We want to add a cordless robotic pool cleaner to our range, for owners of family pools who are tired of hoses and cables. We're a consumer brand and have our products built under contract, about 50,000 a year for this one. It has to go together the same way every time. It cleans the floor only: flat floors up to 60 m², with slopes up to 15 degrees. It shouldn't keep running up and down the same line. It should pick up leaves and sand down to 0.2 mm, and hold at least 2 litres of dirt.

The label will say 20 W and IP68, at 2 m depth. One charge should last 1.3 hours, and a recharge should take under three. It must fit a carton space of 390 x 300 x 180 mm and weigh no more than 3.3 kg dry. It lives in chlorinated water and gets left in the sun. You drop it in, and it has to sink by itself and land on its wheels.

People will fish it out by hand or with a pole hook, full of water, and some will yank it, so the handle has to take a 250 N pull. Most of the water should be gone 15 seconds after it leaves the pool, without the dirt going back in. Emptying and rinsing should need no tools. Children will be around, so their fingers mustn't reach anything that spins under power while it's working.

---

**What has to move, and what pushes it**

I start with the weight on the wheels. The robot must sink, but every extra newton has to be pushed up the slope. I aim for about half a kilogram under water. A 15 degree slope then asks 0.5 × 9.81 × sin 15° = 1.3 N, and the floor brushes add about 0.3 N.

Driven wheels are the obvious choice. With a friction of 0.3 on a slimy floor, even four driven wheels grip with only 0.5 × 9.81 × 0.3 = 1.5 N, less than the 1.6 N needed. They also want a gearbox and more sealed shafts beside the pump. So I let the pump's own jet push the robot, and the wheels run free.

To go both ways I could use one pump with a diverter, but that needs its own actuator and seal. I take two pumps that run in turn, each with its own duct and outlet. The idle outlet is closed by a hinged flap.

Each impeller is 45 mm across, has three blades and runs in a shroud with under 1 mm of gap. I expect about 75 l/min, or 1.25 kg/s. The outlet is 32 × 24 mm with five vanes in it, so the water leaves at 1.6 to 2.3 m/s and pushes with 2 to 2.8 N. I count on 2.4 N.

The impeller needs an estimated 32 mN·m at 3,600 rpm, which is 12 W at the shaft. A 12 V, 20 W can motor of the 545 size is rated at 35 mN·m, so it drives directly. That margin of 9 % is thin for an estimate, and a full pack at 12.6 V uses it up, since it turns the impeller faster. Torque and heat must be measured before release, and if they are too high, the blades need less pitch. The shaft is 4 mm stainless and leaves the dry box through a double-lip seal. The motor's bearings also take the impeller's push, about 0.05 bar on 1,590 mm², or 8 N.

**Leaving the wall on a new line**

With four fixed wheels the robot would retrace its path. A steering servo would need another seal. Instead, the wheels at nose and tail are castors that both trail the same way. Each spindle stands 12 mm behind its axle and 3 mm beside the middle of the tread.

Tail first, the wheels trail and run straight. Nose first, they lead their spindles and swing to stops at 20 degrees. The spindles are 269 mm apart, so the arc has a radius of 134.5 / tan 20° = 0.37 m. The outlet vanes turn the jets by 8 degrees, which gives a moment of 2.4 × sin 8° × 84 = 28 N·mm to start the swing. I expect less from the front jet, which holds the straight stop.

Wheels and forks are acetal, which runs wet on 4 mm stainless pins without grease. The spindle's bearing is a blind tower in the tub, closed at the top against falling sand.

**One dry box, one dirty tub**

Water comes up through two 110 × 18 mm floor slots, each with a row of soft fingers along its inner side. It lifts a flap, drops leaves in the tub and rises through a flat 180 micron mesh. The flaps are glass-filled PP, which is heavier than water, so they fall shut and keep the dirt in. A ring in the lid and an apron on the dry box close on the filter's frame, so dirty water can't go round the mesh.

All the electrics sit in one PC-ABS box under the lid, 100 × 132 mm at the top. The three 18650 cells stand upright in the middle, with one motor in front of them and one behind. A box in the tub would save lifting it out, but the pumps would then have to part from their ducts at every emptying. So lid, pumps and box lift off together. The box keeps 3 mm of room all round in the filter, because the lid tilts in the hand.

The box displaces about a litre. Two zinc-plated steel bars low in it weigh 455 g together. Without them, almost nothing would be left on the wheels.

At 2 m depth, 0.2 bar presses on the box. A 3 mm silicone cord in a groove 2.3 deep is squeezed by 23 %, and twelve screws outside it hold the cover. The motors hang from a stamped steel plate, so no motor screw passes through the cover. Round each shaft a ring of 24 pins stands on the cover and ends 0.5 mm under the pump's shroud, as a guard for fingers.

**Lifting it full**

Flooded, it holds about five litres and weighs about 8 kg, or 78 N. The 250 N pull is three times that. The handle is at the tail, so the robot hangs about 60 degrees nose down. Handle and turret are one ASA moulding, with four screws into it from below the lid. The opening is about 110 × 55 mm, which takes a hand. How easily a pole hook finds it is to be tried in a pool.

Two latches carry the tub, 125 N each at most. Their hooks sit on lips of the lid that reach 0.3 mm past the hinge line, so load doesn't swing them open. Sprung detents keep them shut.

Water leaves through a grille at each end, behind a flap that suction holds shut and the water's weight opens. A walled chute feeds each grille from above the mesh, so the dirt stays in.

**Processes and bought parts**

At 50,000 a year all the plastic pieces are injection moulded, with draft, ribs thinner than the walls, and snaps that strip or that the tool reaches under. ASA goes on top, where the sun is strongest, ABS in tub, ducts and latches, and smoked PC in the lid. Silicone pieces are pressed. The mesh is die-cut and moulded into its PP frame. Axles and water probes are headed from 316 wire, and the ballast is sawn from flat bar.

Motors, seals, battery pack, charge socket, connectors and screws are bought. All wiring stays in the box. Battery, motor, charger and probe leads each have a connector type that fits no other. The two motor leads share one type, so the end test must catch a swap.

**Putting it together**

Forks, wheels, brushes and flaps go into the tub. The dry box is built from the floor up: boot, socket, probes, ballast, board, battery, plugs, gasket, then the cover with its motors. After the impellers are on, it is screwed under the lid, which already carries ducts and turret. The filter and the top go on last, and the latches push into their seats at 45 degrees. The owner opens two latches, lifts the top and takes out the filter. A new battery means four screws for the unit and twelve for the cover.

Many pieces look the same both ways round, so I make them fit one way only. The steering stop stands 12 mm from the nose spindle and 10.8 mm from the tail one, with 0.4 mm of room in the fork, so the two mirrored castor forks can't be swapped. Turret, cap, dry box and the box's cover have rear screws 4 mm out of step with the front ones, and a turned piece misses four of them. A peg under the ducts finds its hole on one side of the lid only. A turned top would upset the steering, so two keys on the tub's tail rim fill gaps in the lid's skirt. They show the owner which way the top goes, and hold a turned one up by 3 mm at that end, too high for the latches.

**Against the brief**

The model still lacks three changes that I call for below: the one-way fit of the motors with their leads, the stronger turret posts, and a cap on the motors' draw. How much sand it must carry uphill is still open.

- Volume of 50,000: met by the choice of processes.
- Same assembly every time: missed. Castor forks, ducts, turret, cap, dry box and top fit one way only, but the motor leads can be swapped, and the end test must catch that. Before release, motors with their leads must be made to fit one way only too. A second type of plug has to be found for that, and a seat for each motor that refuses the other. The steel plate that carries both motors still fits either way round, so its screws must be put out of step too.
- Size: met, 346 × 265 × 158 mm in a carton space of 390 × 300 × 180 mm.
- Mass: met, 2.9 kg dry against 3.3 kg.
- Label of 20 W: met on the estimate at the pack's nominal voltage, 1.5 A × 10.95 V = 16 W, with one motor running at a time. With a full pack it is missed: the impeller turns faster and the current rises too, to an estimated 1.9 A × 12.6 V = 24 W. So the controller must cap the draw, which is then to be measured.
- Run time: 2.6 Ah × 0.85 / 1.5 A = 1.47 h against 1.3 h. The current is to be tested.
- Recharge: 2.6 Ah at 1.8 A is 1.4 h plus the slow finish. Under three hours is to be tested.
- Slope: 2.4 N against 1.6 N with a clean mesh. To be tested, also with a full tub, since a clogged mesh costs thrust. With a tub full of sand it is missed: 2 litres weigh about 2 kg under water and ask another 2 × 9.81 × sin 15° = 5 N. These pumps would need over four times the power for that, far past the 20 W label, so the buyer must say how much sand it has to carry uphill, which is still open.
- 60 m²: a 110 mm track at 0.25 m/s sweeps 129 m² in 1.3 h, twice the floor. Real coverage is to be tested.
- New line at each wall: to be tested. The steering moments are small, and sand in the bearings would eat into them.
- Dirt: room for 2 litres met. The tub has about 4.4 litres under the mesh, and box, pockets and chutes take 1.5. The mesh stops 0.18 mm, but how well leaves and sand are picked up, and whether the floor flaps still lift in so full a tub, is to be tested.
- IP68 at 2 m: to be tested. The shaft seals are the wearing parts.
- Sinking upright: to be tested. The ballast lies low, and slots in lid and cap let the air out.
- Chlorine and sun: to be tested over a season, above all on the ABS latches and the PC lid.
- Handle at 250 N: missed. I estimate 40 MPa at the turret's posts against 44 MPa for ASA, the tightest margin in the structure. That is too little where a break drops 8 kg on someone's feet: before release the posts must be strengthened until the estimate is down to 22 MPa, half of ASA's strength. How they tie into the ring's wall has to be worked out, since the pull bends all four and also draws the rear two away from the turret's deck. The handle is then to be tested.
- Draining: to be tested. Ten clear slots at the nose give 286 mm². Nose down, with a mean head of 0.15 m, they pass 0.6 × 286 mm² × 1.7 m/s = 0.29 l/s, or 4.4 of 5 litres in 15 seconds. A dirty mesh slows that. Whether the floor flaps keep all the dirt in is to be tested too.
- Emptying without tools: met, since both latches open by hand and the filter lifts out.
- Fingers: met. The outlet vanes leave 4 to 4.6 mm between them and just over 5 mm at the side walls, too narrow for the 5.6 mm test finger for small children, and the mesh guards the inlet side. With the lid off, an open gap of 9 mm under each shroud would let a finger reach the impeller from below, and only the water probes would keep the motors off, once they are dry. So the pins on the box's cover stand in that gap, at most 4.6 mm apart. They fill a quarter of it, and the slope test must show what that costs in thrust.

design.py (build123d, millimetres) builds the pieces and their assembly, and ends with product, the parts list, where each made piece names the folder of its shop programs. Its other words: bodies: what moves as one, the first standing still; joins: how the copies of a body hold; joints: a tree, each at 0 in the pose drawn; after: joints that move first; holds_by: the pair that keeps a setting, or hand, or load; stops: copies that meet at the end of a range; rolls: how it runs on the floor; cables: drawn only; order: each copy with the way it comes from, and how far; show: about six seconds of the product at work; comes_out: pulls right out; along: threaded on before the wire is fixed; limbs: a latch, tab or flap that bends as part of its piece; yearly: how many are made in a year; spec: the ratings, loads, sizes and flows of such a product; turn: leaves its place by turning; drives: what moves each axis. Part 1 of 3:

FILE: design.py
import functools
import math

from build123d import *


# Cordless pool floor cleaner. x runs across, y lengthwise with the nose at -y.
# The shells keep their heights above the pool floor; small pieces stand on their own axes.

DRAFT = 1.0  # degrees, on bosses and walls
RIB_DRAFT = 0.6
PLAY = 0.3  # between mouldings that slide or turn on each other
SMALL_CATCH = 0.15  # on each side of a small pin that snaps in
ON_Z = (Align.CENTER, Align.CENTER, Align.MIN)

# Plan of the body: tangent arcs at nose, corner and flank
HALF_WIDTH, HALF_LENGTH = 132.5, 170
NOSE_R, CORNER_R, FLANK_R = 185, 99, 700
PLAN = (HALF_WIDTH, HALF_LENGTH, NOSE_R, CORNER_R, FLANK_R)
NOSE_CENTRE_Y = NOSE_R - HALF_LENGTH

# Tub
TUB_WALL = 3
TUB_INSET, TUB_DRAFT, BILGE_R = 3, 2.5, 22
BOTTOM_Z, RIM_Z = 12, 80
FLOOR_Z = BOTTOM_Z + TUB_WALL
FLANK_X, FLANK_HALF_TOP, FLANK_HALF_FOOT, FLANK_EDGE_R = 121.5, 53, 61, 3
NOTCH_Z, NOTCH_HALF, NOTCH_R = 41, 25.5, 6
POCKET_Z, SOCKET_Z = 44, 54  # wheel pocket's ceiling and the socket on it
END_POCKET_R, END_POCKET_DRAFT = 27.5, 4
SIDE_POCKET = (36, 46)
END_POCKET_Y, SIDE_WHEEL_X = 134.5, 92
SOCKET_D, SOCKET_WALL, SEAT_D, SEAT_Z = 12.4, 2.4, 15.4, POCKET_Z - 0.6  # for the side forks
DOWEL_D, DOWEL_Y = 3, 14
INLET_Y, INLET, INLET_Z = 89, (110, 18), 30
WELL_Z, WELL_GAP, WELL_WALL, WELL_LEDGE, WELL_BEAD = 28, 3, 2.4, 5, 1.5
BRUSH_Y, BRUSH_TABS, BRUSH_TAB = 73, (-40, 0, 40), (12, 2.4)
FLOOR_RIB_Y, FLOOR_RIB = (-48, -32, 32, 48), (1.8, 8)
GRILLE_Z, GRILLE_SLOT, GRILLE_PITCH, GRILLE_SLOTS = 64.5, (2.6, 11), 5, 12
CHUTE_Y, CHUTE_HALF, CHUTE_WALL = 151, 35, 1.5  # the chute behind each grille
KEYS, KEY, KEY_INSET = [(-75, 150), (75, 150)], (10, 40), 0.4  # on the tail's rim, for the lid

# Lid
LID_WALL = 3
SKIRT_Z, SHOULDER_Z, SKIRT_DRAFT = 77, 96, 2
SKIRT_EDGE, SKIRT_FLARE = 1.6, 10  # it flares inside, and clears the tub's rim by 0.9
DOME = [(106, 148, 101, 455), (119, 86, 83, 167)]  # z; nose, corner and flank radius
DECK_Z, DECK_R, DECK_EDGE_R = 103.5, 360, 4  # the deck is hollow across
PLINTH_Z = 117
RECESS_X, RECESS_HALF, RECESS_EDGE_R = 117.3, 58, 0.8
LEDGE_X, LIP_T, LIP_Z = 126.6, 2.6, 87
LID_RIBS = [(37, 153, 90), (93, 125, 50), (117, 88, 20)]  # x, y and heading of a shoulder rib
LID_RIB, RECESS_RIB_Y = (28, 1.6), 24
LID_RING = (7.5, 1.5)  # inset and thickness at its foot
LID_VENT_Y, LID_VENT = 160, (12, 2.6)
UNIT_SCREWS, BOSS_RIB = (66, 66, 70), (14, 1.6)

# Turret and handle
TURRET_WALL = 2.6
TURRET_R, TURRET_Z, TURRET_DRAFT, TURRET_EDGE_R = 82, 149.5, 7.5, 2
HANDLE_END, HANDLE_END_R, HANDLE_CORNER_R = 163.5, 100, 60
GRIP_HALF, GRIP_END, GRIP_END_R, GRIP_CORNER_R, GRIP_DRAFT = 59.5, 138, 72, 42, 4
HANDLE_BEND_Y, HANDLE_BEND_R, HANDLE_RISE = 38, 400, 4.5
HANDLE_UNDERSIDE = [(0, 127), (90, 140.5), (175, 150)]
ARM_FOOT_R = 87.3
KNEE_R, KNEE_CENTRE = 18, (80, 121.1)  # under the inner wall of each arm
CEILING_Z = 143.4
OUTLET_HALF, OUTLET_Z = 16, 119.4
TURRET_SCREWS, TURRET_POST_Z, CAP_SCREWS, CAP_BOSS_Z = (66, 24, 28), PLINTH_Z + 12, (45, 48, 44), 139
POST_ROOT_R = 2.5

# Cap
CAP_R, CAP_Z, CAP_CROWN, CAP_WALL, CAP_GAP = 77.8, 150, 4.5, 2.4, 0.75
FLUTES, FLUTE_PITCH, FLUTE_DEPTH = 5, 16.3, 3.5
FLUTE_START, FLUTE_FAN, FLUTE_REACH = -58, 93, 68
CAP_VENTS, CAP_VENT = (24.5, 65.5), (9, 3)

# Outlet flaps
OUTLET_PIVOT_Y, OUTLET_PIVOT_Z, OUTLET_PIN_D = 83.8, 153, 2.8
OUTLET_LUG_X, OUTLET_LUG_R = (12, 17), 2.9
FLAP_HALF, FLAP_FOOT_Z, FLAP_TOP_Z, FLAP_T, FLAP_CORNER_R = 19.5, 108.5, 149, 2, 9

# Drain flaps
DRAIN_PIVOT_Y, DRAIN_PIVOT_Z, DRAIN_PIN_D, DRAIN_PIN_L = 167, 75.8, 2.5, 24
DRAIN_HALF, DRAIN_TOP_Z, DRAIN_FOOT_Z, DRAIN_PROUD, DRAIN_T = 53.5, 79.5, 49.5, 2.7, 2.2
DRAIN_CLIP_HALF, CRADLE_CATCH_L = 8.5, 1.2

# Latches
LATCH_X, LATCH_Z, LATCH_PIN_D = 126, 61.5, 4.4
LATCH_CATCH, LATCH_FLATS, LATCH_ENTRY = 0.3, 3.9, 45  # the pins' flats face the seats' mouths at this angle only
BAR_D, BAR_HALF, LATCH_LUG_T = 7, 31, 4.2
PADDLE_Z, PADDLE_HALF, PADDLE_HIGH, PADDLE_T, PADDLE_LEAN = 85.3, 55, 18, 2.6, 3
HOOK_Y, HOOK_REACH = (24, 32), 3.4
DETENT_Y, DETENT_X, DETENT_T, DETENT_BARB = (35, 45), 119.8, (1.3, 0.9), 0.8  # thickness at root and tip
SHUT_RAMP, OPEN_RAMP = 25, 50

# Wheels and forks
WHEEL_R, TREAD_W, DRUM_R, DRUM_W = 19, 3.4, 15, 21
AXLE_D, AXLE_L, AXLE_HEAD, AXLE_AHEAD = 4, 28, (7, 1.5), 6  # an end wheel lies so far ahead of its crown's middle
LEG_T, LEG_ROOT, CROWN_T, CROWN_Z = 3.5, 9, 3, SEAT_Z - 0.1
STEM_R, CATCH_W, CATCH_T, CATCH_BARB, CATCH_Z = SOCKET_D / 2 - 0.15, 6, 1.6, 0.6, SOCKET_Z + 0.2

# Steering swivels
STEER, TRAIL, OFFSET = 20, 12, 3  # the spindle stands TRAIL behind its wheel's axle and OFFSET beside its tread
SPINDLE_AT = (-OFFSET, TRAIL - AXLE_AHEAD)  # on the nose fork's crown
JOURNALS, JOURNAL_Z, JOURNAL_PLAY, PIVOT_Z, TOWER_WALL = (7, 3.6), (48, 68.5), 0.15, 77, 2.2
STOP_D, STOP_Z, STOP_GAP = 6, CROWN_Z - CROWN_T - 0.5, 0.4
STOP_R = {-1: 12, 1: 10.8}  # at nose and tail; they differ, so that the forks can't be swapped
KEEPER_L, KEEPER_WASHER = 9.5, (9, 1)
SWIVELS = {side: (side * OFFSET, side * END_POCKET_Y + SPINDLE_AT[1]) for side in (-1, 1)}
STOPS = {side: (x, y + STOP_R[side]) for side, (x, y) in SWIVELS.items()}

# Inlet flaps, brushes and filter
INLET_PIVOT_Y, INLET_PIVOT_Z, INLET_PIN_D = INLET_Y - 15, INLET_Z + 1.2, 4.1
INLET_FLAP = (116, 28, 2)
BRUSH_HALF, BRUSH_FINGERS, BRUSH_SLIT, FINGER_T = 55, 30, 1.1, (1, 0.6)  # thickness at root and tip
BRUSH_Z = -0.5  # the fingers are longer than the gap, so the floor bends them
FILTER_SPOKES, GRIP_Y, GRIP_Z = [(0, 64, 110), (55, 88, 136), (90, 80, 147), (125, 88, 136)], 116, 96  # heading; where its rib starts and ends
FRAME_T, MESH_T, FRAME_BAND, COLLAR_GAP = 2, 0.5, 12, 3
FRAME_Z = RIM_Z + FRAME_T

# Sealed unit
BOX, BOX_R, BOX_WALL, BOX_DRAFT = (100, 132), 16, 3, 1.2
BOX_Z, BOX_TOP_Z, FLANGE_T, FLANGE_W = 15.5, 94, 4.2, 7.5
APRON_T, GUSSET_T, GUSSET_PITCH = 2.2, 1.8, 4.4
BOX_FLOOR_Z = BOX_Z + BOX_WALL
COVER_Z = BOX_TOP_Z + BOX_WALL
GASKET_D, GASKET_OUT, GROOVE = 3, 1, (3.9, 2.3)
BOX_SCREWS = [(57.5, 15, 19), (57.5, 45), (22, 73.5)]
PUMP_Y, IMPELLER_D, SHROUD_D, SHROUD_Z = 33, 45, 46.6, 106
CHAMBER_R, DUCT_WALL, HUB_D, HUB_H = 26, 2.6, 10, 13
BLADES, BLADE_SPAN, BLADE_PITCH, BLADE_T, BLADE_EDGE = 3, 92, 27, 1.9, 0.8
VANES, VANE, VANE_PITCH, VANE_Y, VANE_SKEW = 5, (1.8, 13), 5.9, 72, 8
DUCT_PEG, DUCT_PEG_D = (20, 0), 4
GUARD_PINS, GUARD_PIN, GUARD_R, GUARD_GAP = 24, (2.4, 1.6), 24.2, 0.5  # under each shroud
MOTOR_D, MOTOR_L, MOTOR_PILOT, MOTOR_HOLES = 36, 50, 13, 25  # 545 can motor
TAG_Y, PLUS_TAG, MINUS_TAG = 12, 4.8, 2.8
MOTOR_Z, SHAFT_D, SHAFT_FLAT, SHAFT_END_Z, FLAT_Z = 87.5, 4, 1.5, 117, 108
PLATE, PLATE_R, PLATE_T, PLATE_SCREWS = (72, 104), 8, 2, (29, 33)
SEAL_D, SEAL_H, SEAL_Z = 11, 6, 96
PACK, PACK_Z = (56, 19, 67.6), BOX_FLOOR_Z
PAD, PAD_R, PAD_T, PAD_SQUEEZE, CRADLE_H = (52, 16), 6, 5, 1.6, 30
PAD_Z = PACK_Z + PACK[2]
BALLAST, BALLAST_X, BALLAST_Z = (14, 100, 22), 38, BOX_FLOOR_Z + 0.5
BALLAST_SCREW_Y, BALLAST_HOLE, BALLAST_SEAT, DRILL_POINT = 35, 4, (9, 12), 118
BOARD, BOARD_R, BOARD_Y, BOARD_Z, BOARD_T = (56, 45), 2, -36.5, 26.5, 1.6
BOARD_SCREWS = [(-12, -55), (12, -55), (0, -18)]
BUTTON_AT, LAMP_AT, PORT_AT = (0, -38), (-16, -38), (-17, 48)
PROBES, PROBE_D, PROBE_HEAD, PROBE_L = [(17, 24), (17, 50)], 3, (8, 1.5), 9  # the head is a hexagon
PROBE_Z, PROBE_PAD_D = BOX_Z + PROBE_HEAD[1], 14
BUTTON_D, BUTTON_SEAT_D, COLLAR_D, COLLAR_Z = 12, 18, 22, 22
BOOT_SEAT, BRIM_T, RING_SCREWS, RING_SCREW_R = 1.2, 2, 3, 12  # the squeezed flange, and the ring that holds it
PORT_D, PORT_Z, PORT_THREAD, PORT_FLANGE = 16, 21.5, 8, (13, 2)  # the flange is a hexagon
TETHER_L, TETHER, PEG_D, PEG_L = 30, (4, 1.2), 4, 7
RING_CORD, RING_SEAT = 1.5, (3.7, 1.15)  # O-rings at port and probes; their seat's extra diameter and depth
SWITCH_H, PIPE_D = 4.3, 4
# Each kind of lead has a connector that fits no other: its pins, pitch, hole and mated height
CONNECTORS = {"Battery": (3, 3, 1.02, 17.6), "Power": (2, 3.96, 1.7, 16.5), "Charge lead": (2, 2.5, 1, 9.8), "Signal": (2, 2, 0.75, 8)}
BATTERY_PEGS, BATTERY_PEG_HOLE = (6, 1.96), 1.27  # Molex Micro-Fit 3.0; the others are JST VH, XH and PH
XH_SHROUD, PH_SHROUD = (7.4, 5.8, 7), (5.9, 4.5, 6)
# Kind, x, y and heading of each socket on the board
SOCKETS = {"J1": ("Battery", 23, -51, 90), "J2": ("Power", -22, -21, 90), "J3": ("Power", 22, -21, 90), "J4": ("Charge lead", -23.5, -52, -90),
           "J5": ("Signal", 23.5, -37, 90)}
BOARD_TOP_Z = BOARD_Z + BOARD_T

# Screws for plastics: diameter, pilot, clearance hole, boss
TINY, TINY_PILOT, TINY_CLEAR, TINY_BOSS = 2.2, 1.75, 2.6, 5.4
SMALL, SMALL_PILOT, SMALL_CLEAR, SMALL_BOSS = 2.9, 2.3, 3.3, 6.6
LARGE, LARGE_PILOT, LARGE_CLEAR, LARGE_BOSS = 3.5, 2.8, 3.9, 8
LID_PILOT = 3  # wider, since PC cracks round a tight screw


def slope(degrees):
    return math.tan(math.radians(degrees))


def four(x, y, rear=None):
    """Four places round the middle. Where the rear two have a y of their own, a piece that is turned back to front misses its screws."""
    return [(sx * x, place) for sx in (-1, 1) for place in (-y, rear or y)]


def post(d, z0, z1, draft=DRAFT):
    """A round boss or hole along z: d across at z0, narrowing by the draft toward z1."""
    height, base = abs(z1 - z0), Plane((0, 0, z0), z_dir=(0, 0, z1 - z0))
    if not draft:
        return Solid.make_cylinder(d / 2, height, base)
    return Solid.make_cone(d / 2, d / 2 - height * slope(draft), height, base)


def pilot(d, z0, z1):
    """Cored hole for a thread-forming screw that enters at z0; d is its mean diameter."""
    return post(d + abs(z1 - z0) * slope(RIB_DRAFT), z0, z1, RIB_DRAFT)


def hexagon(across, z0, z1):
    with BuildPart() as prism:
        with BuildSketch(Plane.XY.offset(z0)):
            RegularPolygon(across / 2, 6, major_radius=False)
        extrude(amount=z1 - z0)
    return prism.part


def arc(centre, radius, start, end):
    return Edge.make_three_point_arc(*[Vector(*centre) + Vector(radius, 0).rotate(Axis.Z, a) for a in (start, (start + end) / 2, end)])


def oval_turns(half_width, half_length, nose_r, corner_r, flank_r):
    """The headings at which an oval's flank runs into its corner, and its corner into its nose."""
    nose, flank = Vector(0, half_length - nose_r), Vector(half_width - flank_r, 0)
    span, a, b = (nose - flank).length, flank_r - corner_r, nose_r - corner_r
    side = math.degrees(math.atan2(nose.Y, -flank.X) + math.copysign(math.acos((a * a + span * span - b * b) / (2 * a * span)), b))
    corner = flank + Vector(a, 0).rotate(Axis.Z, side)
    return side, math.degrees(math.atan2((corner.Y - nose.Y) / b, corner.X / b))


def tangent_arcs(side, end, nose_r, corner_r, flank_r):
    """Eight arcs that run into each other at these headings."""
    to_corner, from_nose = Vector(flank_r - corner_r, 0).rotate(Axis.Z, side), Vector(nose_r - corner_r, 0).rotate(Axis.Z, end)
    x, y = from_nose.X, to_corner.Y
    half = [arc((x - to_corner.X, 0), flank_r, -side, side), arc((x, y), corner_r, side, end),
            arc((0, y - from_nose.Y), nose_r, end, 180 - end), arc((-x, y), corner_r, 180 - end, 180 - side)]
    return Face(Wire(half + [edge.rotate(Axis.Z, 180) for edge in half]))


def oval(half_width, half_length, *radii):
    return tangent_arcs(*oval_turns(half_width, half_length, *radii), *radii)


def plan(inset):
    return oval(*(size - inset for size in PLAN))


def loop_plan(half, end, end_r, corner_r, grow):
    """A half circle in front, straight sides, and a flattened round end at the rear."""
    cx, end_y = half - corner_r, end - end_r
    cy = end_y + math.sqrt((end_r - corner_r) ** 2 - cx ** 2)
    turn, r = math.degrees(math.atan2(cy - end_y, cx)), half + grow
    return Face(Wire([arc((0, 0), r, 180, 360), Edge.make_line((r, 0), (r, cy)), arc((cx, cy), corner_r + grow, 0, turn),
                      arc((0, end_y), end_r + grow, turn, 180 - turn), arc((-cx, cy), corner_r + grow, 180 - turn, 180),
                      Edge.make_line((-r, cy), (-r, 0))]))


def box_plan(grow, z=BOX_TOP_Z):
    """The sealed box's outline at height z, grown all round."""
    grow -= (BOX_TOP_Z - z) * slope(BOX_DRAFT)
    with BuildSketch() as outline:
        RectangleRounded(BOX[0] + 2 * grow, BOX[1] + 2 * grow, BOX_R + grow)
    return outline.sketch


def keyhole(pin_d, length, heading, catch=0.22):
    """Seat that a pin snaps into: 0.2 of play, behind a mouth that is narrower than the pin by the catch on each side."""
    mouth = pin_d / 2 - catch
    with BuildSketch() as seat:
        Circle(pin_d / 2 + 0.1)
        Rectangle(length, 2 * mouth, align=(Align.MIN, Align.CENTER), rotation=heading)
        with Locations(Rot(0, 0, heading)):
            Polygon((pin_d * 0.7, mouth), (pin_d * 0.7, -mouth), (length, -pin_d * 0.8), (length, pin_d * 0.8), align=None)
    return seat.sketch


# ---------------------------------------------------------------- tub

def flank_x(z):
    return FLANK_X - (RIM_Z - z) * slope(TUB_DRAFT)


def flank_plan(z, inset):
    """The flat that is set into each flank, with its ramps."""
    x = flank_x(z) - inset
    y = FLANK_HALF_TOP + (FLANK_HALF_FOOT - FLANK_HALF_TOP) * (RIM_Z - z) / (RIM_Z - BOTTOM_Z) + 0.4 * inset
    flat = Face(Wire.make_polygon([(x, -y), (x + 25, -y - 25), (x + 25, y + 25), (x, y)]))
    return flat.fillet_2d(FLANK_EDGE_R + inset, flat.vertices().group_by(Axis.X)[0])


@functools.cache
def end_pocket(grow):
    """Room for the nose wheel to steer in; it opens to the front as a V."""
    with BuildPart() as pocket:
        with Locations((0, -END_POCKET_Y)):
            add(post(2 * (END_POCKET_R + grow + 2 * slope(END_POCKET_DRAFT)), BOTTOM_Z - 2, POCKET_Z + grow, END_POCKET_DRAFT))
        with BuildSketch(Plane.XZ.offset(END_POCKET_Y)) as vee:
            lean = NOTCH_HALF / (NOTCH_Z - BOTTOM_Z + 1.5)
            apex = NOTCH_Z + 1.5 + grow * math.hypot(1, lean) / lean
            half = (apex - BOTTOM_Z) * lean
            Polygon((-half, BOTTOM_Z - 2), (half, BOTTOM_Z - 2), (half, BOTTOM_Z), (0, apex), (-half, BOTTOM_Z), align=None)
            fillet(vee.vertices().sort_by(Axis.Y)[-1], NOTCH_R + grow)
        extrude(amount=40)
    return pocket.part


@functools.cache
def tub_body(inset):
    """The tub as a solid, inset from its outside: 0 gives the skin, TUB_WALL the room in it."""
    top = RIM_Z + 5
    with BuildPart() as body:
        with BuildSketch(Plane.XY.offset(top)):
            add(plan(TUB_INSET + inset - (top - RIM_Z) * slope(TUB_DRAFT)))
        extrude(amount=BOTTOM_Z + inset - top, taper=TUB_DRAFT)
        fillet(body.edges().group_by(Axis.Z)[0], BILGE_R - inset)
        flank = Solid.make_loft([flank_plan(z, inset).outer_wire().translate((0, 0, z)) for z in (0, RIM_Z + 10)], ruled=True)
        with PolarLocations(0, 2):
            add(flank, mode=Mode.SUBTRACT)
        if not inset:
            fillet([e for e in body.edges(Select.NEW) if e.center().Z < RIM_Z], FLANK_EDGE_R)
            split(bisect_by=Plane.XY.offset(RIM_Z), keep=Keep.BOTTOM)
        with PolarLocations(0, 2):
            add(end_pocket(inset), mode=Mode.SUBTRACT)
        with BuildSketch(Plane.XY.offset(BOTTOM_Z - 1)):
            with Locations((-SIDE_WHEEL_X, 0), (SIDE_WHEEL_X, 0)):
                RectangleRounded(SIDE_POCKET[0] + 2 * inset, SIDE_POCKET[1] + 2 * inset, 6 + inset)
        extrude(amount=POCKET_Z + inset - BOTTOM_Z + 1, taper=DRAFT, mode=Mode.SUBTRACT)
    return body.part


def inlet_shaft(grow, top=INLET_Z):
    with BuildPart() as shaft:
        with BuildSketch(Plane.XY.offset(BOTTOM_Z + (1 if grow else -1))):
            with Locations((0, -INLET_Y), (0, INLET_Y)):
                RectangleRounded(INLET[0] + 2 * grow, INLET[1] + 2 * grow, 3 + grow)
        extrude(amount=top - BOTTOM_Z + (-1 if grow else 1), taper=DRAFT)
    return shaft.part


def latch_lug_slabs():
    """The two drafted slices that the lugs of one latch are cut from."""
    with BuildPart() as slabs:
        with BuildSketch(Plane.XY.offset(RIM_Z)):
            with Locations(*[(LATCH_X, side * (BAR_HALF + PLAY + LATCH_LUG_T / 2)) for side in (-1, 1)]):
                Rectangle(14, LATCH_LUG_T)
        extrude(amount=-32, taper=RIB_DRAFT)
    return slabs.part


def latch_seats():
    """Blind seats for a latch's pins; they open downward, so the load bears on their closed tops."""
    with BuildPart() as seats:
        with BuildSketch(Plane.XZ):
            with Locations((LATCH_X, LATCH_Z)):
                add(keyhole(LATCH_PIN_D, 10, -90, LATCH_CATCH))
        extrude(amount=BAR_HALF + 3.1, both=True)
    return seats.part


def latch_lugs():
    with BuildPart() as lugs:
        with BuildSketch(Plane.XZ):
            with Locations((LATCH_X, LATCH_Z)):
                Circle(4.2)
            Polygon((flank_x(52) - 1, 52), (LATCH_X + 2.9, LATCH_Z - 3), (LATCH_X + 2.7, LATCH_Z + 3.2), (LATCH_X - 2, LATCH_Z + 9),
                    (FLANK_X + 0.3, RIM_Z), (FLANK_X - 1, RIM_Z), align=None)
        extrude(amount=BAR_HALF + 10, both=True)
        add(latch_lug_slabs(), mode=Mode.INTERSECT)
        add(latch_seats(), mode=Mode.SUBTRACT)
    return lugs.part


def drain_seat():
    """Cradle for the nose flap's hinge pin, open to the top. It catches beside the flap's clip, where it can spring; by its end walls the pin passes freely."""
    catch, end = DRAIN_CLIP_HALF + PLAY + CRADLE_CATCH_L, DRAIN_PIN_L / 2 + 0.2
    with BuildPart() as seat:
        with BuildSketch(Plane.YZ):
            with Locations((-DRAIN_PIVOT_Y, DRAIN_PIVOT_Z)):
                add(keyhole(DRAIN_PIN_D, 7, 90, SMALL_CATCH))
        extrude(amount=catch, both=True)
        with BuildSketch(Plane.YZ.offset(catch), Plane.YZ.offset(-end)):
            with Locations((-DRAIN_PIVOT_Y, DRAIN_PIVOT_Z)):
                add(keyhole(DRAIN_PIN_D, 7, 90, catch=-0.1))
        extrude(amount=end - catch)
    return seat.part


def drain_cradles():
    with BuildPart() as cradles:
        with BuildSketch(Plane.YZ.offset(DRAIN_CLIP_HALF + PLAY)):
            with Locations((-DRAIN_PIVOT_Y, DRAIN_PIVOT_Z)):
                Circle(2.5)
        extrude(amount=4.5)
        with BuildSketch(Plane.XY.offset(POCKET_Z + 1)):
            with Locations((DRAIN_CLIP_HALF + PLAY + 2.25, TUB_INSET + TUB_WALL + 0.5 - HALF_LENGTH)):
                Rectangle(5.2, 2.6)
        extrude(amount=RIM_Z - POCKET_Z - 1, taper=RIB_DRAFT)
        mirror(about=Plane.YZ)
    return cradles.part


def drain_grille():
    """Slots behind the nose flap."""
    with BuildPart() as slots:
        with BuildSketch(Plane.XZ.offset(HALF_LENGTH)):
            with Locations((0, GRILLE_Z)):
                with GridLocations(GRILLE_PITCH, 1, GRILLE_SLOTS, 1):
                    Rectangle(*GRILLE_SLOT)
        extrude(amount=-12)
        add(tub_body(TUB_WALL + 0.2), mode=Mode.SUBTRACT)
    return slots.part


def drain_notch():
    """Gap in the rim for the nose flap's clip."""
    with BuildPart() as notch:
        with BuildSketch(Plane.XY.offset(RIM_Z + 1)):
            with Locations((0, -DRAIN_PIVOT_Y)):
                Rectangle(2 * (DRAIN_CLIP_HALF + PLAY) + 0.2, 12)
        extrude(amount=DRAIN_PIVOT_Z - 3.4 - RIM_Z - 1, taper=RIB_DRAFT)
    return notch.part


def chute_plan(grow):
    """The drain chutes at nose and tail, carried on outward."""
    with BuildSketch() as chutes:
        with PolarLocations(CHUTE_Y - grow + 20, 2, start_angle=90):
            RectangleRounded(40, 2 * (CHUTE_HALF + grow), 2 + grow)
    return chutes.sketch


def swivel_tower(wall):
    """The blind bearing of an end fork's spindle, with so much wall round it. It is shut at the top, so no sand falls in."""
    lower, upper = (d / 2 + JOURNAL_PLAY + wall for d in JOURNALS)
    with BuildPart() as tower:
        with BuildSketch(Plane.XZ):
            Polygon((0, POCKET_Z), (lower + 0.4, POCKET_Z), (lower + 0.03, POCKET_Z + 0.4), (lower - 0.03, JOURNAL_Z[0] + 2), (upper + 0.02, JOURNAL_Z[1] + 1.5),
                    (upper - 0.07, PIVOT_Z + wall), (0, PIVOT_Z + wall), align=None)
        revolve(axis=Axis.Z)
    return tower.part


def make_tub():
    with BuildPart() as tub:
        add(tub_body(0))
        add(tub_body(TUB_WALL), mode=Mode.SUBTRACT)
        # A low, wide well lets the sealed box tip out as the lid is lifted by its handle
        with BuildPart():
            with BuildSketch(Plane.XY.offset(FLOOR_Z - 1)):
                add(box_plan(WELL_GAP + WELL_WALL, BOX_Z))
            extrude(amount=WELL_Z - FLOOR_Z + 1, taper=RIB_DRAFT)
            with BuildSketch(Plane.XY.offset(WELL_Z)):
                add(box_plan(WELL_GAP, WELL_Z))
            extrude(amount=FLOOR_Z - WELL_Z - 1, taper=DRAFT, mode=Mode.SUBTRACT)
        # The box stands on a bead round the opening for button and charge port, and so shuts it
        with BuildSketch(Plane.XY.offset(FLOOR_Z)):
            add(box_plan(WELL_BEAD - WELL_LEDGE, BOX_Z))
        extrude(amount=BOX_Z - FLOOR_Z)
        with BuildSketch(Plane.XY.offset(BOTTOM_Z)):
            add(box_plan(-WELL_LEDGE, BOX_Z))
        extrude(amount=BOX_Z - BOTTOM_Z, taper=DRAFT, mode=Mode.SUBTRACT)
        # Walls up to the filter part each drain grille from the dirt. Water reaches it only through the mesh and down this chute
        with BuildPart():
            with BuildSketch(Plane.XY.offset(RIM_Z)):
                add(chute_plan(CHUTE_WALL))
            extrude(amount=BOTTOM_Z - RIM_Z, taper=-RIB_DRAFT)
            with BuildSketch(Plane.XY.offset(RIM_Z)):
                add(chute_plan(0))
            extrude(amount=BOTTOM_Z - RIM_Z, taper=RIB_DRAFT, mode=Mode.SUBTRACT)
            add(tub_body(TUB_WALL / 2), mode=Mode.INTERSECT)
        # Ribs stiffen the floor and keep settled dirt from washing about
        with BuildPart():
            with BuildSketch(Plane.XY.offset(FLOOR_Z - 1)):
                with Locations(*[(0, y) for y in FLOOR_RIB_Y]):
                    Rectangle(2 * HALF_WIDTH, FLOOR_RIB[0])
                add(box_plan(WELL_GAP + WELL_WALL / 2, BOX_Z), mode=Mode.SUBTRACT)
            extrude(amount=FLOOR_RIB[1] + 1, taper=DRAFT)
            add(tub_body(TUB_WALL / 2), mode=Mode.INTERSECT)
        # Raised inlets, with lugs for their flaps
        add(inlet_shaft(TUB_WALL - 0.4))
        add(inlet_shaft(0, INLET_Z + 1), mode=Mode.SUBTRACT)
        lugs = four(INLET_FLAP[0] / 2 + PLAY + 1.6, INLET_PIVOT_Y)
        with BuildSketch(Plane.XY.offset(FLOOR_Z - 1)):
            with Locations(*lugs):
                Rectangle(3.2, 8.6)
        extrude(amount=INLET_PIVOT_Z + 4 - FLOOR_Z + 1, taper=RIB_DRAFT)
        with BuildSketch(Plane.YZ):
            with Locations((-INLET_PIVOT_Y, INLET_PIVOT_Z), (INLET_PIVOT_Y, INLET_PIVOT_Z)):
                add(keyhole(INLET_PIN_D, 7, 90))
        extrude(amount=INLET_FLAP[0] / 2 + 5, both=True, mode=Mode.SUBTRACT)
        with BuildSketch(Plane.XY.offset(BOTTOM_Z)):
            with Locations(*[(x, side * BRUSH_Y) for x in BRUSH_TABS for side in (-1, 1)]):
                Rectangle(BRUSH_TAB[0] + 0.2, BRUSH_TAB[1] + 0.1)
        extrude(amount=TUB_WALL, mode=Mode.SUBTRACT)
        # Sockets and dowel holes for the side forks
        with Locations((-SIDE_WHEEL_X, 0), (SIDE_WHEEL_X, 0)):
            add(post(SOCKET_D + 2 * SOCKET_WALL, POCKET_Z + 1, SOCKET_Z))
            add(post(SEAT_D, POCKET_Z, SEAT_Z))
            add(post(SOCKET_D + 0.2, SEAT_Z, SOCKET_Z, RIB_DRAFT), mode=Mode.SUBTRACT)
        with Locations(*four(SIDE_WHEEL_X, DOWEL_Y)):
            add(post(DOWEL_D + 0.2, POCKET_Z, POCKET_Z + TUB_WALL, 0), mode=Mode.SUBTRACT)
        # A tower for each end fork, and behind it the boss that stops the steering and takes the keeper screw
        with Locations(*SWIVELS.values()):
            add(swivel_tower(TOWER_WALL) - post(20, POCKET_Z, POCKET_Z + 1, 0))
            add(swivel_tower(0), mode=Mode.SUBTRACT)
        with Locations(*STOPS.values()):
            add(post(STOP_D + 0.1, POCKET_Z, STOP_Z))
            add(post(SMALL_BOSS, POCKET_Z + 1, STOP_Z + KEEPER_L + 2))
            add(pilot(SMALL_PILOT, STOP_Z, STOP_Z + KEEPER_L), mode=Mode.SUBTRACT)
        # Latch lugs on the flanks; grille and hinge cradles at both ends
        lugs, cradles, openings, seat = latch_lugs(), drain_cradles(), drain_grille() + drain_notch(), drain_seat()
        with PolarLocations(0, 2):
            add(lugs)
            add(openings, mode=Mode.SUBTRACT)
            add(cradles)
            add(seat, mode=Mode.SUBTRACT)
        # Two keys on the tail's rim fill gaps in the lid's skirt, so that the top shuts one way only
        with BuildPart():
            with BuildSketch(Plane.XY.offset(RIM_Z)):
                with Locations(*KEYS):
                    Rectangle(*KEY)
            extrude(amount=-6, taper=DRAFT)
            with BuildSketch(Plane.XY.offset(RIM_Z)):
                add(plan(KEY_INSET))
            extrude(amount=-6, taper=DRAFT, mode=Mode.INTERSECT)
            with BuildSketch(Plane.XY.offset(RIM_Z)):
                add(plan(TUB_INSET + TUB_WALL / 2))
            extrude(amount=-6, taper=TUB_DRAFT, mode=Mode.SUBTRACT)
    return tub.part


# ---------------------------------------------------------------- lid

def turret_r(z):
    return TURRET_R + (TURRET_Z - z) * slope(TURRET_DRAFT)


def above_deck(lift):
    """All that lies above the lid's hollow deck, raised by lift."""
    return Solid.make_cylinder(DECK_R - lift, 400, Plane((0, -200, DECK_Z + DECK_R), x_dir=(0, 0, 1), z_dir=(0, 1, 0)))


@functools.cache
def lid_body(inset):
    """The lid as a solid, inset from its outside: 0 gives the skin, LID_WALL the room under it."""
    foot, shoulder = SKIRT_Z - (5 if inset else 0), SHOULDER_Z - 0.6 * inset
    thin = inset * 0.9
    rim = lambda z: plan(thin + (z - SKIRT_Z) * slope(SKIRT_DRAFT))
    with BuildPart() as body:
        with BuildSketch(Plane.XY.offset(shoulder)):
            add(rim(shoulder))
        for z, *radii in DOME:
            with BuildSketch(Plane.XY.offset(z - 0.9 * inset)):
                add(tangent_arcs(*oval_turns(*PLAN), *(radius - 0.45 * inset for radius in radii)))
        loft()
        add(above_deck(-inset), mode=Mode.SUBTRACT)
        if not inset:
            fillet(body.faces().filter_by(GeomType.CYLINDER).edges(), DECK_EDGE_R)
        with BuildSketch(Plane.XY.offset(foot)):
            add(rim(foot))
        extrude(amount=shoulder - foot, taper=SKIRT_DRAFT)
        if inset:
            with BuildSketch(Plane.XY.offset(foot)):
                add(plan(SKIRT_EDGE * inset / LID_WALL - (SKIRT_Z - foot) * slope(SKIRT_FLARE)))
            extrude(amount=16, taper=SKIRT_FLARE)
        else:
            fillet([e for e in body.edges() if abs(e.center().Z - shoulder) < 0.01], 1.5)
        # Plinth that the turret fits over
        add(post(2 * (turret_r(SHOULDER_Z) - TURRET_WALL - PLAY - inset), SHOULDER_Z, PLINTH_Z - inset, TURRET_DRAFT))
        # Recess for each latch
        with BuildSketch(Plane.XY.offset(PLINTH_Z)):
            with PolarLocations(RECESS_X + 14.5, 2):
                RectangleRounded(30 + 2 * inset, 2 * (RECESS_HALF + inset) + 1, 1.5 + inset)
        extrude(amount=FRAME_Z + LID_WALL - inset - PLINTH_Z, taper=DRAFT, mode=Mode.SUBTRACT)
        if not inset:
            fillet([e for e in body.edges(Select.NEW) if e.bounding_box().min.Z > shoulder + 0.5], RECESS_EDGE_R)
    return body.part


def latch_gaps():
    """The skirt stops at each latch."""
    with BuildPart() as gaps:
        with BuildSketch(Plane.XY.offset(LIP_Z)):
            with PolarLocations(LEDGE_X + 10, 2):
                Rectangle(20, 2 * RECESS_HALF - 0.4)
        extrude(amount=SKIRT_Z - LIP_Z - 1, taper=RIB_DRAFT)
    return gaps.part


def drain_notches():
    """The skirt steps over each drain flap."""
    with BuildPart() as notches:
        with BuildSketch(Plane.XY.offset(SKIRT_Z - 1)):
            with Locations((0, -HALF_LENGTH), (0, HALF_LENGTH)):
                Rectangle(2 * DRAIN_HALF + 2.4, 30)
        extrude(amount=DRAIN_TOP_Z + 2.25 - SKIRT_Z + 1, taper=5)
    return notches.part


def detent_bead():
    """The two beads of one latch: a long ramp to shut over, and a steep one that holds"""
    inner, outer = DETENT_X - 1 / slope(OPEN_RAMP), DETENT_X + 0.3 + 1.1 / slope(SHUT_RAMP)
    with BuildPart() as beads:
        with BuildSketch(Plane.XZ.offset(DETENT_Y[0] - 1)):
            Polygon((inner - 0.1, FRAME_Z + 1), (outer + 0.1, FRAME_Z + 1), (outer, LIP_Z - 1.1), (DETENT_X + 0.3, LIP_Z), (DETENT_X, LIP_Z), (inner, LIP_Z - 1),
                    align=None)
        extrude(amount=DETENT_Y[1] - DETENT_Y[0] + 2)
        mirror(about=Plane.XZ)
    return beads.part


def make_lid():
    with BuildPart() as lid:
        add(lid_body(0))
        add(lid_body(LID_WALL), mode=Mode.SUBTRACT)
        # A ring shuts on the filter's frame, so that no water passes the mesh by; ribs; and bosses for the sealed unit
        with BuildPart():
            with BuildSketch(Plane.XY.offset(DOME[0][0])):
                add(plan(LID_RING[0] - (DOME[0][0] - FRAME_Z) * slope(RIB_DRAFT)))
            extrude(amount=FRAME_Z - DOME[0][0], taper=RIB_DRAFT)
            with BuildSketch(Plane.XY.offset(FRAME_Z)):
                add(plan(sum(LID_RING)))
            extrude(amount=DOME[0][0] - FRAME_Z, taper=RIB_DRAFT, mode=Mode.SUBTRACT)
            with BuildSketch(Plane.XY.offset(PLINTH_Z)):
                for x, y, heading in LID_RIBS:
                    for px, py in four(x, y):
                        with Locations((px, py)):
                            Rectangle(LID_RIB[0], LID_RIB[1] + 0.4, rotation=heading if px * py > 0 else -heading)
                with Locations(*four(RECESS_X - 9, RECESS_RIB_Y)):
                    Rectangle(17, LID_RIB[1] + 0.4)
            extrude(amount=FRAME_Z - PLINTH_Z, taper=RIB_DRAFT)
            with Locations(*four(*UNIT_SCREWS)):
                add(post(LARGE_BOSS + 0.5, PLINTH_Z, COVER_Z))
            with BuildSketch(Plane.XY.offset(PLINTH_Z)):
                with Locations(*four(*UNIT_SCREWS)):
                    Rectangle(*BOSS_RIB)
                    Rectangle(*BOSS_RIB, rotation=90)
            extrude(amount=COVER_Z + 3.2 - PLINTH_Z, taper=RIB_DRAFT)
            add(lid_body(LID_WALL / 2), mode=Mode.INTERSECT)
        with Locations(*four(*UNIT_SCREWS)):
            add(pilot(LID_PILOT, COVER_Z, COVER_Z + 10.6), mode=Mode.SUBTRACT)
        add(latch_gaps(), mode=Mode.SUBTRACT)
        add(drain_notches(), mode=Mode.SUBTRACT)
        # Gaps in the skirt for the tub's keys
        with BuildSketch(Plane.XY.offset(SKIRT_Z - 1)):
            with Locations(*KEYS):
                Rectangle(KEY[0] + 1.2, KEY[1])
        extrude(amount=RIM_Z + 2 - SKIRT_Z, taper=RIB_DRAFT, mode=Mode.SUBTRACT)
        # Lips on the ledge take the latch's hooks, and beads its detents
        with BuildSketch(Plane.XY.offset(FRAME_Z + 1)):
            with Locations(*four(LEDGE_X - LIP_T / 2 - 0.2, sum(HOOK_Y) / 2)):
                Rectangle(LIP_T, HOOK_Y[1] - HOOK_Y[0] + 3)
        extrude(amount=LIP_Z - FRAME_Z - 1, taper=DRAFT)
        bead = detent_bead()
        with PolarLocations(0, 2):
            add(bead)
        # Air slots at both ends
        with BuildSketch(Plane.XY.offset(SHOULDER_Z - 2)):
            with PolarLocations(LID_VENT_Y, 2, start_angle=90):
                SlotOverall(*LID_VENT)
        extrude(amount=12, mode=Mode.SUBTRACT)
        # Holes in the plinth: pump shrouds, turret screws, air
        with BuildSketch(Plane.XY.offset(PLINTH_Z)):
            with Locations((0, -PUMP_Y), (0, PUMP_Y)):
                Circle(SHROUD_D / 2 + 2.5)
            with Locations(*four(*TURRET_SCREWS)):
                Circle(LARGE_CLEAR / 2)
            with Locations((-TURRET_SCREWS[0], 0), (TURRET_SCREWS[0], 0)):
                Circle(2)
            with Locations(DUCT_PEG):
                Circle(DUCT_PEG_D / 2 + PLAY)
        extrude(amount=-LID_WALL, mode=Mode.SUBTRACT)
    return lid.part


# ---------------------------------------------------------------- turret

def above_handle(drop):
    """All that lies above the top of turret and handle, lowered by drop."""
    z = TURRET_Z - drop
    with BuildPart() as above:
        with BuildSketch(Plane.YZ):
            with BuildLine():
                flat = Line((-100, z), (HANDLE_BEND_Y, z))
                bend = JernArc(flat @ 1, flat % 1, HANDLE_BEND_R, HANDLE_RISE)
                rise = PolarLine(bend @ 1, 120, HANDLE_RISE)
                Polyline(rise @ 1, ((rise @ 1).X, 180), (-100, 180), flat @ 0)
            make_face()
        extrude(amount=100, both=True)
    return above.part


def below_handle(lift=0):
    """All that lies under the handle, outside the foot of its arms."""
    with BuildPart() as below:
        with BuildSketch(Plane.YZ):
            with BuildLine():
                under = ThreePointArc(*[(y, z + lift) for y, z in HANDLE_UNDERSIDE])
                Polyline(under @ 1, ((under @ 1).X, 80), (0, 80), under @ 0)
            make_face()
        extrude(amount=100, both=True)
        add(arm_foot(), mode=Mode.SUBTRACT)
        add(arm_knees(lift), mode=Mode.SUBTRACT)
    return below.part


def arm_knees(lift):
    """The slice in which the inner wall of each arm rounds down into the ring's wall"""
    y, z = KNEE_CENTRE
    with BuildPart() as knees:
        with BuildSketch(Plane.YZ):
            with Locations((y, z + lift)):
                Rectangle(KNEE_R + 5, KNEE_R + 5, align=(Align.MAX, Align.MIN))
                Circle(KNEE_R, mode=Mode.SUBTRACT)
        extrude(amount=GRIP_HALF + 2 * TURRET_WALL, both=True)
    return knees.part


def arm_foot():
    """Under the arms the ring's wall stands upright"""
    return post(2 * ARM_FOOT_R + 1.2, 165, 75, RIB_DRAFT)


@functools.cache
def turret_body(inset):
    """Turret and handle as one solid that reaches far down, inset from the outside."""
    foot, top = 90, 162
    with BuildPart() as body:
        with BuildSketch(Plane.XY.offset(foot)):
            add(loop_plan(TURRET_R, HANDLE_END, HANDLE_END_R, HANDLE_CORNER_R, turret_r(foot) - TURRET_R - inset))
        extrude(amount=top - foot, taper=TURRET_DRAFT)
        with BuildSketch(Plane.XY.offset(top)):
            add(loop_plan(GRIP_HALF, GRIP_END, GRIP_END_R, GRIP_CORNER_R, (top - TURRET_Z) * slope(GRIP_DRAFT) + inset))
        extrude(amount=foot - top, taper=GRIP_DRAFT, mode=Mode.SUBTRACT)
        add(above_handle(inset), mode=Mode.SUBTRACT)
        if not inset:
            fillet([e for e in body.edges() if min(v.Z for v in e.vertices()) > TURRET_Z - 0.01 and not is_seam(e, body.part)], TURRET_EDGE_R)
        # The ring closes behind the cap, between the arms
        with BuildPart() as ring:
            add(post(2 * (turret_r(foot) - inset), foot, TURRET_Z - inset - 0.05, TURRET_DRAFT))
            if not inset:
                fillet(ring.edges().sort_by(Axis.Z)[-1], TURRET_EDGE_R)
            split(bisect_by=Plane.XZ.offset(-30), keep=Keep.BOTTOM)
            add(post(2 * GRIP_HALF + 20, foot, TURRET_Z - inset - 1, 0))
        # Sunk ceiling of the ducts, under the cap
        add(post(2 * (CAP_R + CAP_GAP + inset), top, CEILING_Z + TURRET_WALL - inset, 0), mode=Mode.SUBTRACT)
    return body.part


def is_seam(edge, part):
    """True where the two faces at an edge run smoothly into each other."""
    middle = edge @ 0.5
    normals = [face.normal_at(middle) for face in part.faces() if any(edge.is_same(e) for e in face.edges())]
    return normals[0].dot(normals[-1]) > 0.99


def outlet_window():
    return Solid.make_box(2 * OUTLET_HALF, 30, CEILING_Z - OUTLET_Z, Plane((-OUTLET_HALF, -TURRET_R - 20, OUTLET_Z)))


def make_turret():
    deck = CEILING_Z + TURRET_WALL
    with BuildPart() as turret:
        add(turret_body(0))
        add(below_handle(), mode=Mode.SUBTRACT)
        with BuildPart(mode=Mode.SUBTRACT) as room:
            add(turret_body(TURRET_WALL))
            # The ring's wall goes on under each arm, and ribs cross the handle
            with BuildPart(mode=Mode.SUBTRACT):
                add(arm_foot())
                add(post(2 * (ARM_FOOT_R - TURRET_WALL + 0.7), 85, 165, RIB_DRAFT), mode=Mode.SUBTRACT)
                split(bisect_by=Plane.XZ, keep=Keep.BOTTOM)
            with BuildSketch(Plane.XY.offset(160)):
                with Locations((0, 82)):
                    with PolarLocations(69, 7, start_angle=0, angular_range=180, endpoint=True):
                        Rectangle(30, 1.9)
            extrude(amount=-30, taper=RIB_DRAFT, mode=Mode.SUBTRACT)
        add(above_deck(PLAY), mode=Mode.INTERSECT)
        with PolarLocations(0, 2):
            add(outlet_window(), mode=Mode.SUBTRACT)
        # Posts that stand on the lid, rounded at the root and cored from above
        with Locations(*four(*TURRET_SCREWS)):
            add(post(LARGE_BOSS + 1.4, deck - 1, PLINTH_Z, 1.4))
            fillet(turret.edges(Select.NEW).filter_by(GeomType.CIRCLE), POST_ROOT_R)
            add(post(5, deck, TURRET_POST_Z, 1.4), mode=Mode.SUBTRACT)
            add(pilot(LARGE_PILOT, PLINTH_Z, TURRET_POST_Z), mode=Mode.SUBTRACT)
        # Cups for the cap's bosses, and air holes
        with Locations(*four(*CAP_SCREWS)):
            add(post(SMALL_BOSS + 5, deck - 1, CAP_BOSS_Z - 2.2))
            add(post(SMALL_BOSS + 0.6, deck, CAP_BOSS_Z), mode=Mode.SUBTRACT)
            add(post(SMALL_CLEAR, CAP_BOSS_Z - 3, CAP_BOSS_Z, 0), mode=Mode.SUBTRACT)
        with Locations((-TURRET_SCREWS[0], 0), (TURRET_SCREWS[0], 0)):
            add(post(6, CEILING_Z, deck, 0), mode=Mode.SUBTRACT)
    return turret.part


def cap_height(x, y):
    """A shallow dome with five flutes that fan out to the rear and fade at both ends."""
    ease = lambda t: (lambda s: s * s * (3 - 2 * s))(min(max(t, 0), 1))
    flute = x / FLUTE_PITCH / (1 + (max(y - FLUTE_START, 0) / FLUTE_FAN) ** 3)
    across = abs(math.cos(math.pi * flute)) ** 1.3 if abs(flute) < FLUTES / 2 else 0
    along = ease((y - FLUTE_START) / 18) * ease((FLUTE_REACH - math.hypot(x, max(y + 10, 0))) / 28)
    return CAP_Z + CAP_CROWN * (1 - (x * x + y * y) / CAP_R ** 2) - FLUTE_DEPTH * across * along


@functools.cache
def cap_body(inset):
    """The cap as a solid that reaches down past its rim, inset from the outside."""
    sections = [[(x, y, cap_height(x, y) - inset) for x in range(-80, 81, 2)] for y in range(-80, 81, 4)]
    with BuildPart() as body:
        add(Solid.extrude(Face.make_surface_from_array_of_points(sections, tol=0.1, min_deg=3, max_deg=3), (0, 0, -25)))
        add(post(2 * (CAP_R - inset * 0.8) + 0.2, CEILING_Z + TURRET_WALL - (10 if inset else 0), 160), mode=Mode.INTERSECT)
    return body.part


def outlet_pin_seats():
    """Clips in the front lugs. They open downward, so a flap that is forced past its stop comes out whole"""
    with BuildPart() as seats:
        with BuildSketch(Plane.YZ.offset(OUTLET_LUG_X[0])):
            with Locations((-OUTLET_PIVOT_Y, OUTLET_PIVOT_Z)):
                add(keyhole(OUTLET_PIN_D, 5, -90, SMALL_CATCH))
        extrude(amount=OUTLET_LUG_X[1] - OUTLET_LUG_X[0])
        mirror(about=Plane.YZ)
    return seats.part


def outlet_lugs():
    with BuildPart() as lugs:
        with BuildSketch(Plane.YZ.offset(OUTLET_LUG_X[0])):
            with Locations((-OUTLET_PIVOT_Y, OUTLET_PIVOT_Z)):
                Circle(OUTLET_LUG_R)
            Polygon((-OUTLET_PIVOT_Y, OUTLET_PIVOT_Z - OUTLET_LUG_R), (-CAP_R, CAP_Z - 0.25), (5 - CAP_R, CAP_Z - 0.25), (2.5 - CAP_R, CAP_Z + 1.4),
                    (2 - OUTLET_PIVOT_Y, OUTLET_PIVOT_Z + 2), align=None)
        extrude(amount=OUTLET_LUG_X[1] - OUTLET_LUG_X[0])
        # A beak stops the flap when it stands open
        with BuildSketch(Plane.YZ.offset(OUTLET_LUG_X[0])):
            with Locations((-OUTLET_PIVOT_Y, OUTLET_PIVOT_Z)):
                Polygon((0, 0), (-1.6, 2.3), (-4.4, 0), (-4.4, -2), (-2.2, -1.5), align=None)
        extrude(amount=1.9)
        mirror(about=Plane.YZ)
        add(outlet_pin_seats(), mode=Mode.SUBTRACT)
    return lugs.part

def make_cap():
    with BuildPart() as cap:
        add(cap_body(0))
        add(cap_body(CAP_WALL), mode=Mode.SUBTRACT)
        lugs = outlet_lugs()
        with PolarLocations(0, 2):
            add(lugs)
        with BuildSketch(Plane.XY.offset(CAP_Z - 3)):
            with Locations(*four(*CAP_VENTS)):
                SlotOverall(*CAP_VENT, rotation=90)
        extrude(amount=8, mode=Mode.SUBTRACT)
        with Locations(*four(*CAP_SCREWS)):
            add(post(SMALL_BOSS, CAP_Z + 0.2, CAP_BOSS_Z))
            add(pilot(SMALL_PILOT, CAP_BOSS_Z, CAP_BOSS_Z + 9.5), mode=Mode.SUBTRACT)
    return cap.part


def turret_cone(grow):
    """The turret's outside, carried on up and down, about the front outlet flap's hinge."""
    return post(2 * (turret_r(90) + grow), 90, 170, TURRET_DRAFT).translate((0, OUTLET_PIVOT_Y, -OUTLET_PIVOT_Z))


def make_outlet_flap():
    """About its hinge, which runs along x."""
    top, foot, ear = FLAP_TOP_Z - OUTLET_PIVOT_Z, FLAP_FOOT_Z - OUTLET_PIVOT_Z, OUTLET_LUG_X[1] + PLAY
    with BuildPart() as flap:
        with BuildSketch(Plane.XZ.offset(-6)) as plate:
            with Locations((0, foot)):
                Rectangle(2 * FLAP_HALF, top - foot, align=(Align.CENTER, Align.MIN))
            fillet(plate.vertices().group_by(Axis.Y)[0], FLAP_CORNER_R)
        extrude(amount=20)
        add(turret_cone(0.1 + FLAP_T), mode=Mode.INTERSECT)
        face = flap.faces().filter_by(GeomType.CONE)[0]
        fillet(face.edges().sort_by(Axis.Z)[:-1], 0.8)
        # Slits let the ears spring
        with BuildSketch(Plane.XZ):
            with Locations((0.8 - ear, top), (ear - 0.8, top)):
                Rectangle(1.6, 9)
        extrude(amount=10, both=True, mode=Mode.SUBTRACT)
        with BuildPart() as ears:
            with BuildSketch(Plane.YZ.offset(ear)):
                Circle(2.5)
                Polygon((-2.3, -0.9), (0.6, top - 4), (2.6, top - 4), (2.5, 0), align=None)
            extrude(amount=FLAP_HALF - ear)
            with BuildSketch(Plane.YZ.offset(ear)):
                Circle(OUTLET_PIN_D / 2)
            extrude(amount=-3)
            mirror(about=Plane.YZ)
        with BuildPart(mode=Mode.SUBTRACT):
            add(turret_cone(0.1))
            split(bisect_by=Plane.XY.offset(TURRET_Z + PLAY - OUTLET_PIVOT_Z), keep=Keep.BOTTOM)
    return flap.part


# ---------------------------------------------------------------- drain flap and latch

def nose_cone(proud):
    """The tub's nose, proud of the body's plan by so much at the rim, about the drain flap's hinge."""
    cone = post(2 * (NOSE_R + proud + 20 * slope(TUB_DRAFT)), RIM_Z + 20, 30, TUB_DRAFT)
    return cone.translate((0, NOSE_CENTRE_Y + DRAIN_PIVOT_Y, -DRAIN_PIVOT_Z))


def drain_outline(inset, top):
    """The half moon, about the hinge."""
    depth = DRAIN_TOP_Z - DRAIN_FOOT_Z
    radius = ((DRAIN_HALF + 1.5) ** 2 + depth ** 2) / (2 * depth)
    with BuildSketch() as outline:
        with Locations((0, DRAIN_FOOT_Z + radius - DRAIN_PIVOT_Z)):
            Circle(radius - inset)
        split(bisect_by=Plane.XZ.offset(DRAIN_PIVOT_Z - top), keep=Keep.TOP)
        fillet(outline.vertices().group_by(Axis.Y)[-1], 2.2)
    return outline.sketch


def make_drain_flap():
    """About its hinge, which runs along x."""
    with BuildPart() as flap:
        with BuildSketch(Plane.XZ.offset(7)):
            add(drain_outline(0, DRAIN_TOP_Z))
        extrude(amount=-17, taper=RIB_DRAFT)
        add(nose_cone(DRAIN_PROUD), mode=Mode.INTERSECT)
        fillet(flap.faces().sort_by(SortBy.AREA)[-2:].filter_by(GeomType.CONE)[0].edges(), 1.6)
        add(nose_cone(0.15 - TUB_INSET), mode=Mode.SUBTRACT)
        # Hollow behind; the rim along the curve and a rib under the hinge seat round the grille
        with BuildPart(mode=Mode.SUBTRACT):
            with BuildSketch(Plane.XZ.offset(-10)):
                add(drain_outline(2, DRAIN_TOP_Z + 5))
                split(bisect_by=Plane.XZ.offset(5.2), keep=Keep.TOP)
            extrude(amount=20, taper=RIB_DRAFT)
            with BuildSketch(Plane.XZ.offset(-10)):
                with Locations((0, -3.9)):
                    Rectangle(2 * DRAIN_HALF + 10, 13, align=(Align.CENTER, Align.MIN))
            extrude(amount=20, taper=RIB_DRAFT)
            add(nose_cone(DRAIN_PROUD - DRAIN_T), mode=Mode.INTERSECT)
        # Clip that turns on the pin
        with BuildPart():
            with BuildSketch(Plane.XZ.offset(4)):
                Rectangle(2 * DRAIN_CLIP_HALF, 5)
            extrude(amount=-5.9, taper=DRAFT)
            with BuildSketch(Plane.YZ):
                add(keyhole(DRAIN_PIN_D, 5, 0, SMALL_CATCH))
                with Locations((-1.8, 0)):
                    Rectangle(2.8, 1.4)
            extrude(amount=DRAIN_CLIP_HALF, both=True, mode=Mode.SUBTRACT)
        # Four grip ribs
        with BuildPart():
            with BuildSketch(Plane.XZ):
                with Locations((0, DRAIN_FOOT_Z + 8.8 - DRAIN_PIVOT_Z)):
                    with GridLocations(1, 2.2, 1, 4):
                        SlotOverall(17, 1.1)
            extrude(amount=10)
            add(nose_cone(DRAIN_PROUD + 0.7), mode=Mode.INTERSECT)
            add(nose_cone(DRAIN_PROUD - 1), mode=Mode.SUBTRACT)
    return flap.part


def paddle_face(inset):
    """All that lies inboard of the paddle's face, which follows the flank and leans in; about the latch's hinge."""
    foot = PADDLE_Z - PADDLE_HIGH
    cone = post(2 * (FLANK_R - inset + 30 * slope(PADDLE_LEAN)), foot - 30, foot + 60, PADDLE_LEAN).rotate(Axis.Z, 180)
    return cone.translate((HALF_WIDTH - FLANK_R - LATCH_X, 0, -LATCH_Z))


def paddle_outline(inset):
    with BuildSketch() as outline:
        with Locations((0, PADDLE_Z - LATCH_Z)):
            add(oval(PADDLE_HIGH - inset, PADDLE_HALF - inset, 12 - inset, 38 - inset, 260 - inset).rotate(Axis.Z, 90))
    return outline.sketch


def make_latch():
    """About its hinge, which runs along y; the paddle faces +x."""
    bead, lip_z = DETENT_X - LATCH_X, LIP_Z + 0.05 - LATCH_Z
    with BuildPart() as latch:
        with BuildSketch(Plane.YZ.offset(7)):
            add(paddle_outline(0))
        extrude(amount=-12.5, taper=RIB_DRAFT)
        add(paddle_face(0), mode=Mode.INTERSECT)
        fillet(latch.faces().sort_by(Axis.X)[-1].edges(), 1.2)
        # Behind the paddle only its two upper shoulders keep a rim; a finger goes in between them
        with BuildPart(mode=Mode.SUBTRACT):
            with BuildSketch(Plane.YZ.offset(-7)):
                add(paddle_outline(2))
                with Locations((0, lip_z + 0.5)):
                    Rectangle(2 * PADDLE_HALF + 10, 30, align=(Align.CENTER, Align.MAX))
            extrude(amount=15, taper=DRAFT)
            with BuildSketch(Plane.XY.offset(lip_z)):
                Polygon((-7, -43), (0.5, -32), (6, -5), (6, 5), (0.5, 32), (-7, 43), align=None)
            extrude(amount=25)
            add(paddle_face(PADDLE_T), mode=Mode.INTERSECT)
        # Web and bar, with a pin at each end; its flats pass the seat's mouth with 0.1 of squeeze
        with BuildSketch(Plane.XZ):
            Circle(BAR_D / 2)
            Polygon((0, 0), (3.3, -1), (5.6, 11), (3.2, 11), (0, BAR_D / 2), align=None)
        extrude(amount=BAR_HALF, both=True)
        with BuildSketch(Plane.XZ):
            Circle(LATCH_PIN_D / 2)
            Rectangle(LATCH_FLATS, 2 * LATCH_PIN_D, rotation=LATCH_ENTRY, mode=Mode.INTERSECT)
        extrude(amount=BAR_HALF + 2.9, both=True)
        # The bar is cored out from behind
        with BuildSketch(Plane.YZ.offset(-4)):
            with GridLocations(14.5, 1, 4, 1):
                Rectangle(12.5, 2.8)
        extrude(amount=5, taper=DRAFT, mode=Mode.SUBTRACT)
        # Two stiff hooks carry the tub, on lips that reach past the hinge's line. Two tapered detents lift 0.55 over their beads, with 1% of strain,
        # and keep the latch shut: 8 N at the paddle's top shuts it, 20 N opens it
        with BuildPart():
            with BuildSketch(Plane.XZ.offset(-HOOK_Y[1])):
                Polygon((3, lip_z - 0.03), (3, lip_z + 3.2), (-HOOK_REACH, lip_z + 2.7), (-HOOK_REACH, lip_z + 0.8), (1 - HOOK_REACH, lip_z + 0.02), align=None)
            extrude(amount=HOOK_Y[1] - HOOK_Y[0])
            barb, root, tip = bead - 0.1 - DETENT_BARB / slope(OPEN_RAMP), lip_z + DETENT_T[0], lip_z + DETENT_T[1]
            with BuildSketch(Plane.XZ.offset(-DETENT_Y[1])) as detent:
                Polygon((1.6, lip_z), (3, lip_z - 1.4), (3, root + 1.4), (1.6, root), (barb - 1, tip), (barb - 1, lip_z - 0.2),
                        (barb - 0.4, lip_z - DETENT_BARB), (barb, lip_z - DETENT_BARB), (bead - 0.1, lip_z), align=None)
                fillet(detent.vertices().group_by(Axis.X)[-2], 1.5)
            extrude(amount=DETENT_Y[1] - DETENT_Y[0])
            with BuildSketch(Plane.YZ.offset(3)):
                for start, end in (HOOK_Y, DETENT_Y):
                    with Locations(((start + end) / 2, lip_z)):
                        Rectangle(end - start - 0.02, 10)
            extrude(amount=-12, taper=RIB_DRAFT, mode=Mode.INTERSECT)
            mirror(about=Plane.XZ)
        # Arrow that shows which way it opens
        with BuildPart(mode=Mode.SUBTRACT):
            with BuildSketch(Plane.YZ):
                with Locations((0, PADDLE_Z + 12 - LATCH_Z)):
                    Triangle(a=5, b=5, c=5)
            extrude(amount=10)
            add(paddle_face(0.4), mode=Mode.SUBTRACT)
    return latch.part


# ---------------------------------------------------------------- running gear

def make_wheel():
    """About its axle, which runs along z."""
    half = DRUM_W / 2
    with BuildPart() as wheel:
        with BuildSketch(Plane.XZ) as section:
            Polygon((AXLE_D / 2 + 0.1, 0), (WHEEL_R, 0), (WHEEL_R, TREAD_W / 2), (DRUM_R, TREAD_W / 2), (DRUM_R - 0.15, half), (DRUM_R - 1.7, half),
                    (DRUM_R - 1.85, 1), (4.3, 1), (4.1, half + PLAY), (AXLE_D / 2 + 0.55, half + PLAY), (AXLE_D / 2 + 0.21, half - 0.1), align=None)
            fillet(section.vertices().group_by(Axis.X)[-1].sort_by(Axis.Y)[-1], 1.2)
            fillet(section.vertices().filter_by(lambda v: 0 < v.Y < TREAD_W / 2 + 0.01 and v.X < DRUM_R + 0.01), 0.5)
        revolve(axis=Axis.Z)
        with BuildSketch():
            with PolarLocations(8.8, 6):
                Rectangle(10.4, 1.4)
        extrude(amount=half - 1, taper=RIB_DRAFT)
        mirror(about=Plane.XY)
    return wheel.part


def make_axle():
    """Headed pin; the knurl under the head bites into the fork."""
    with BuildPart() as axle:
        Cylinder(AXLE_HEAD[0] / 2, AXLE_HEAD[1], align=ON_Z)
        Cylinder(AXLE_D / 2, AXLE_L, align=(Align.CENTER, Align.CENTER, Align.MAX))
        chamfer(axle.edges().sort_by(Axis.Z)[0], 0.5)
        chamfer(axle.edges().sort_by(Axis.Z)[-1], 0.4)
    return axle.part
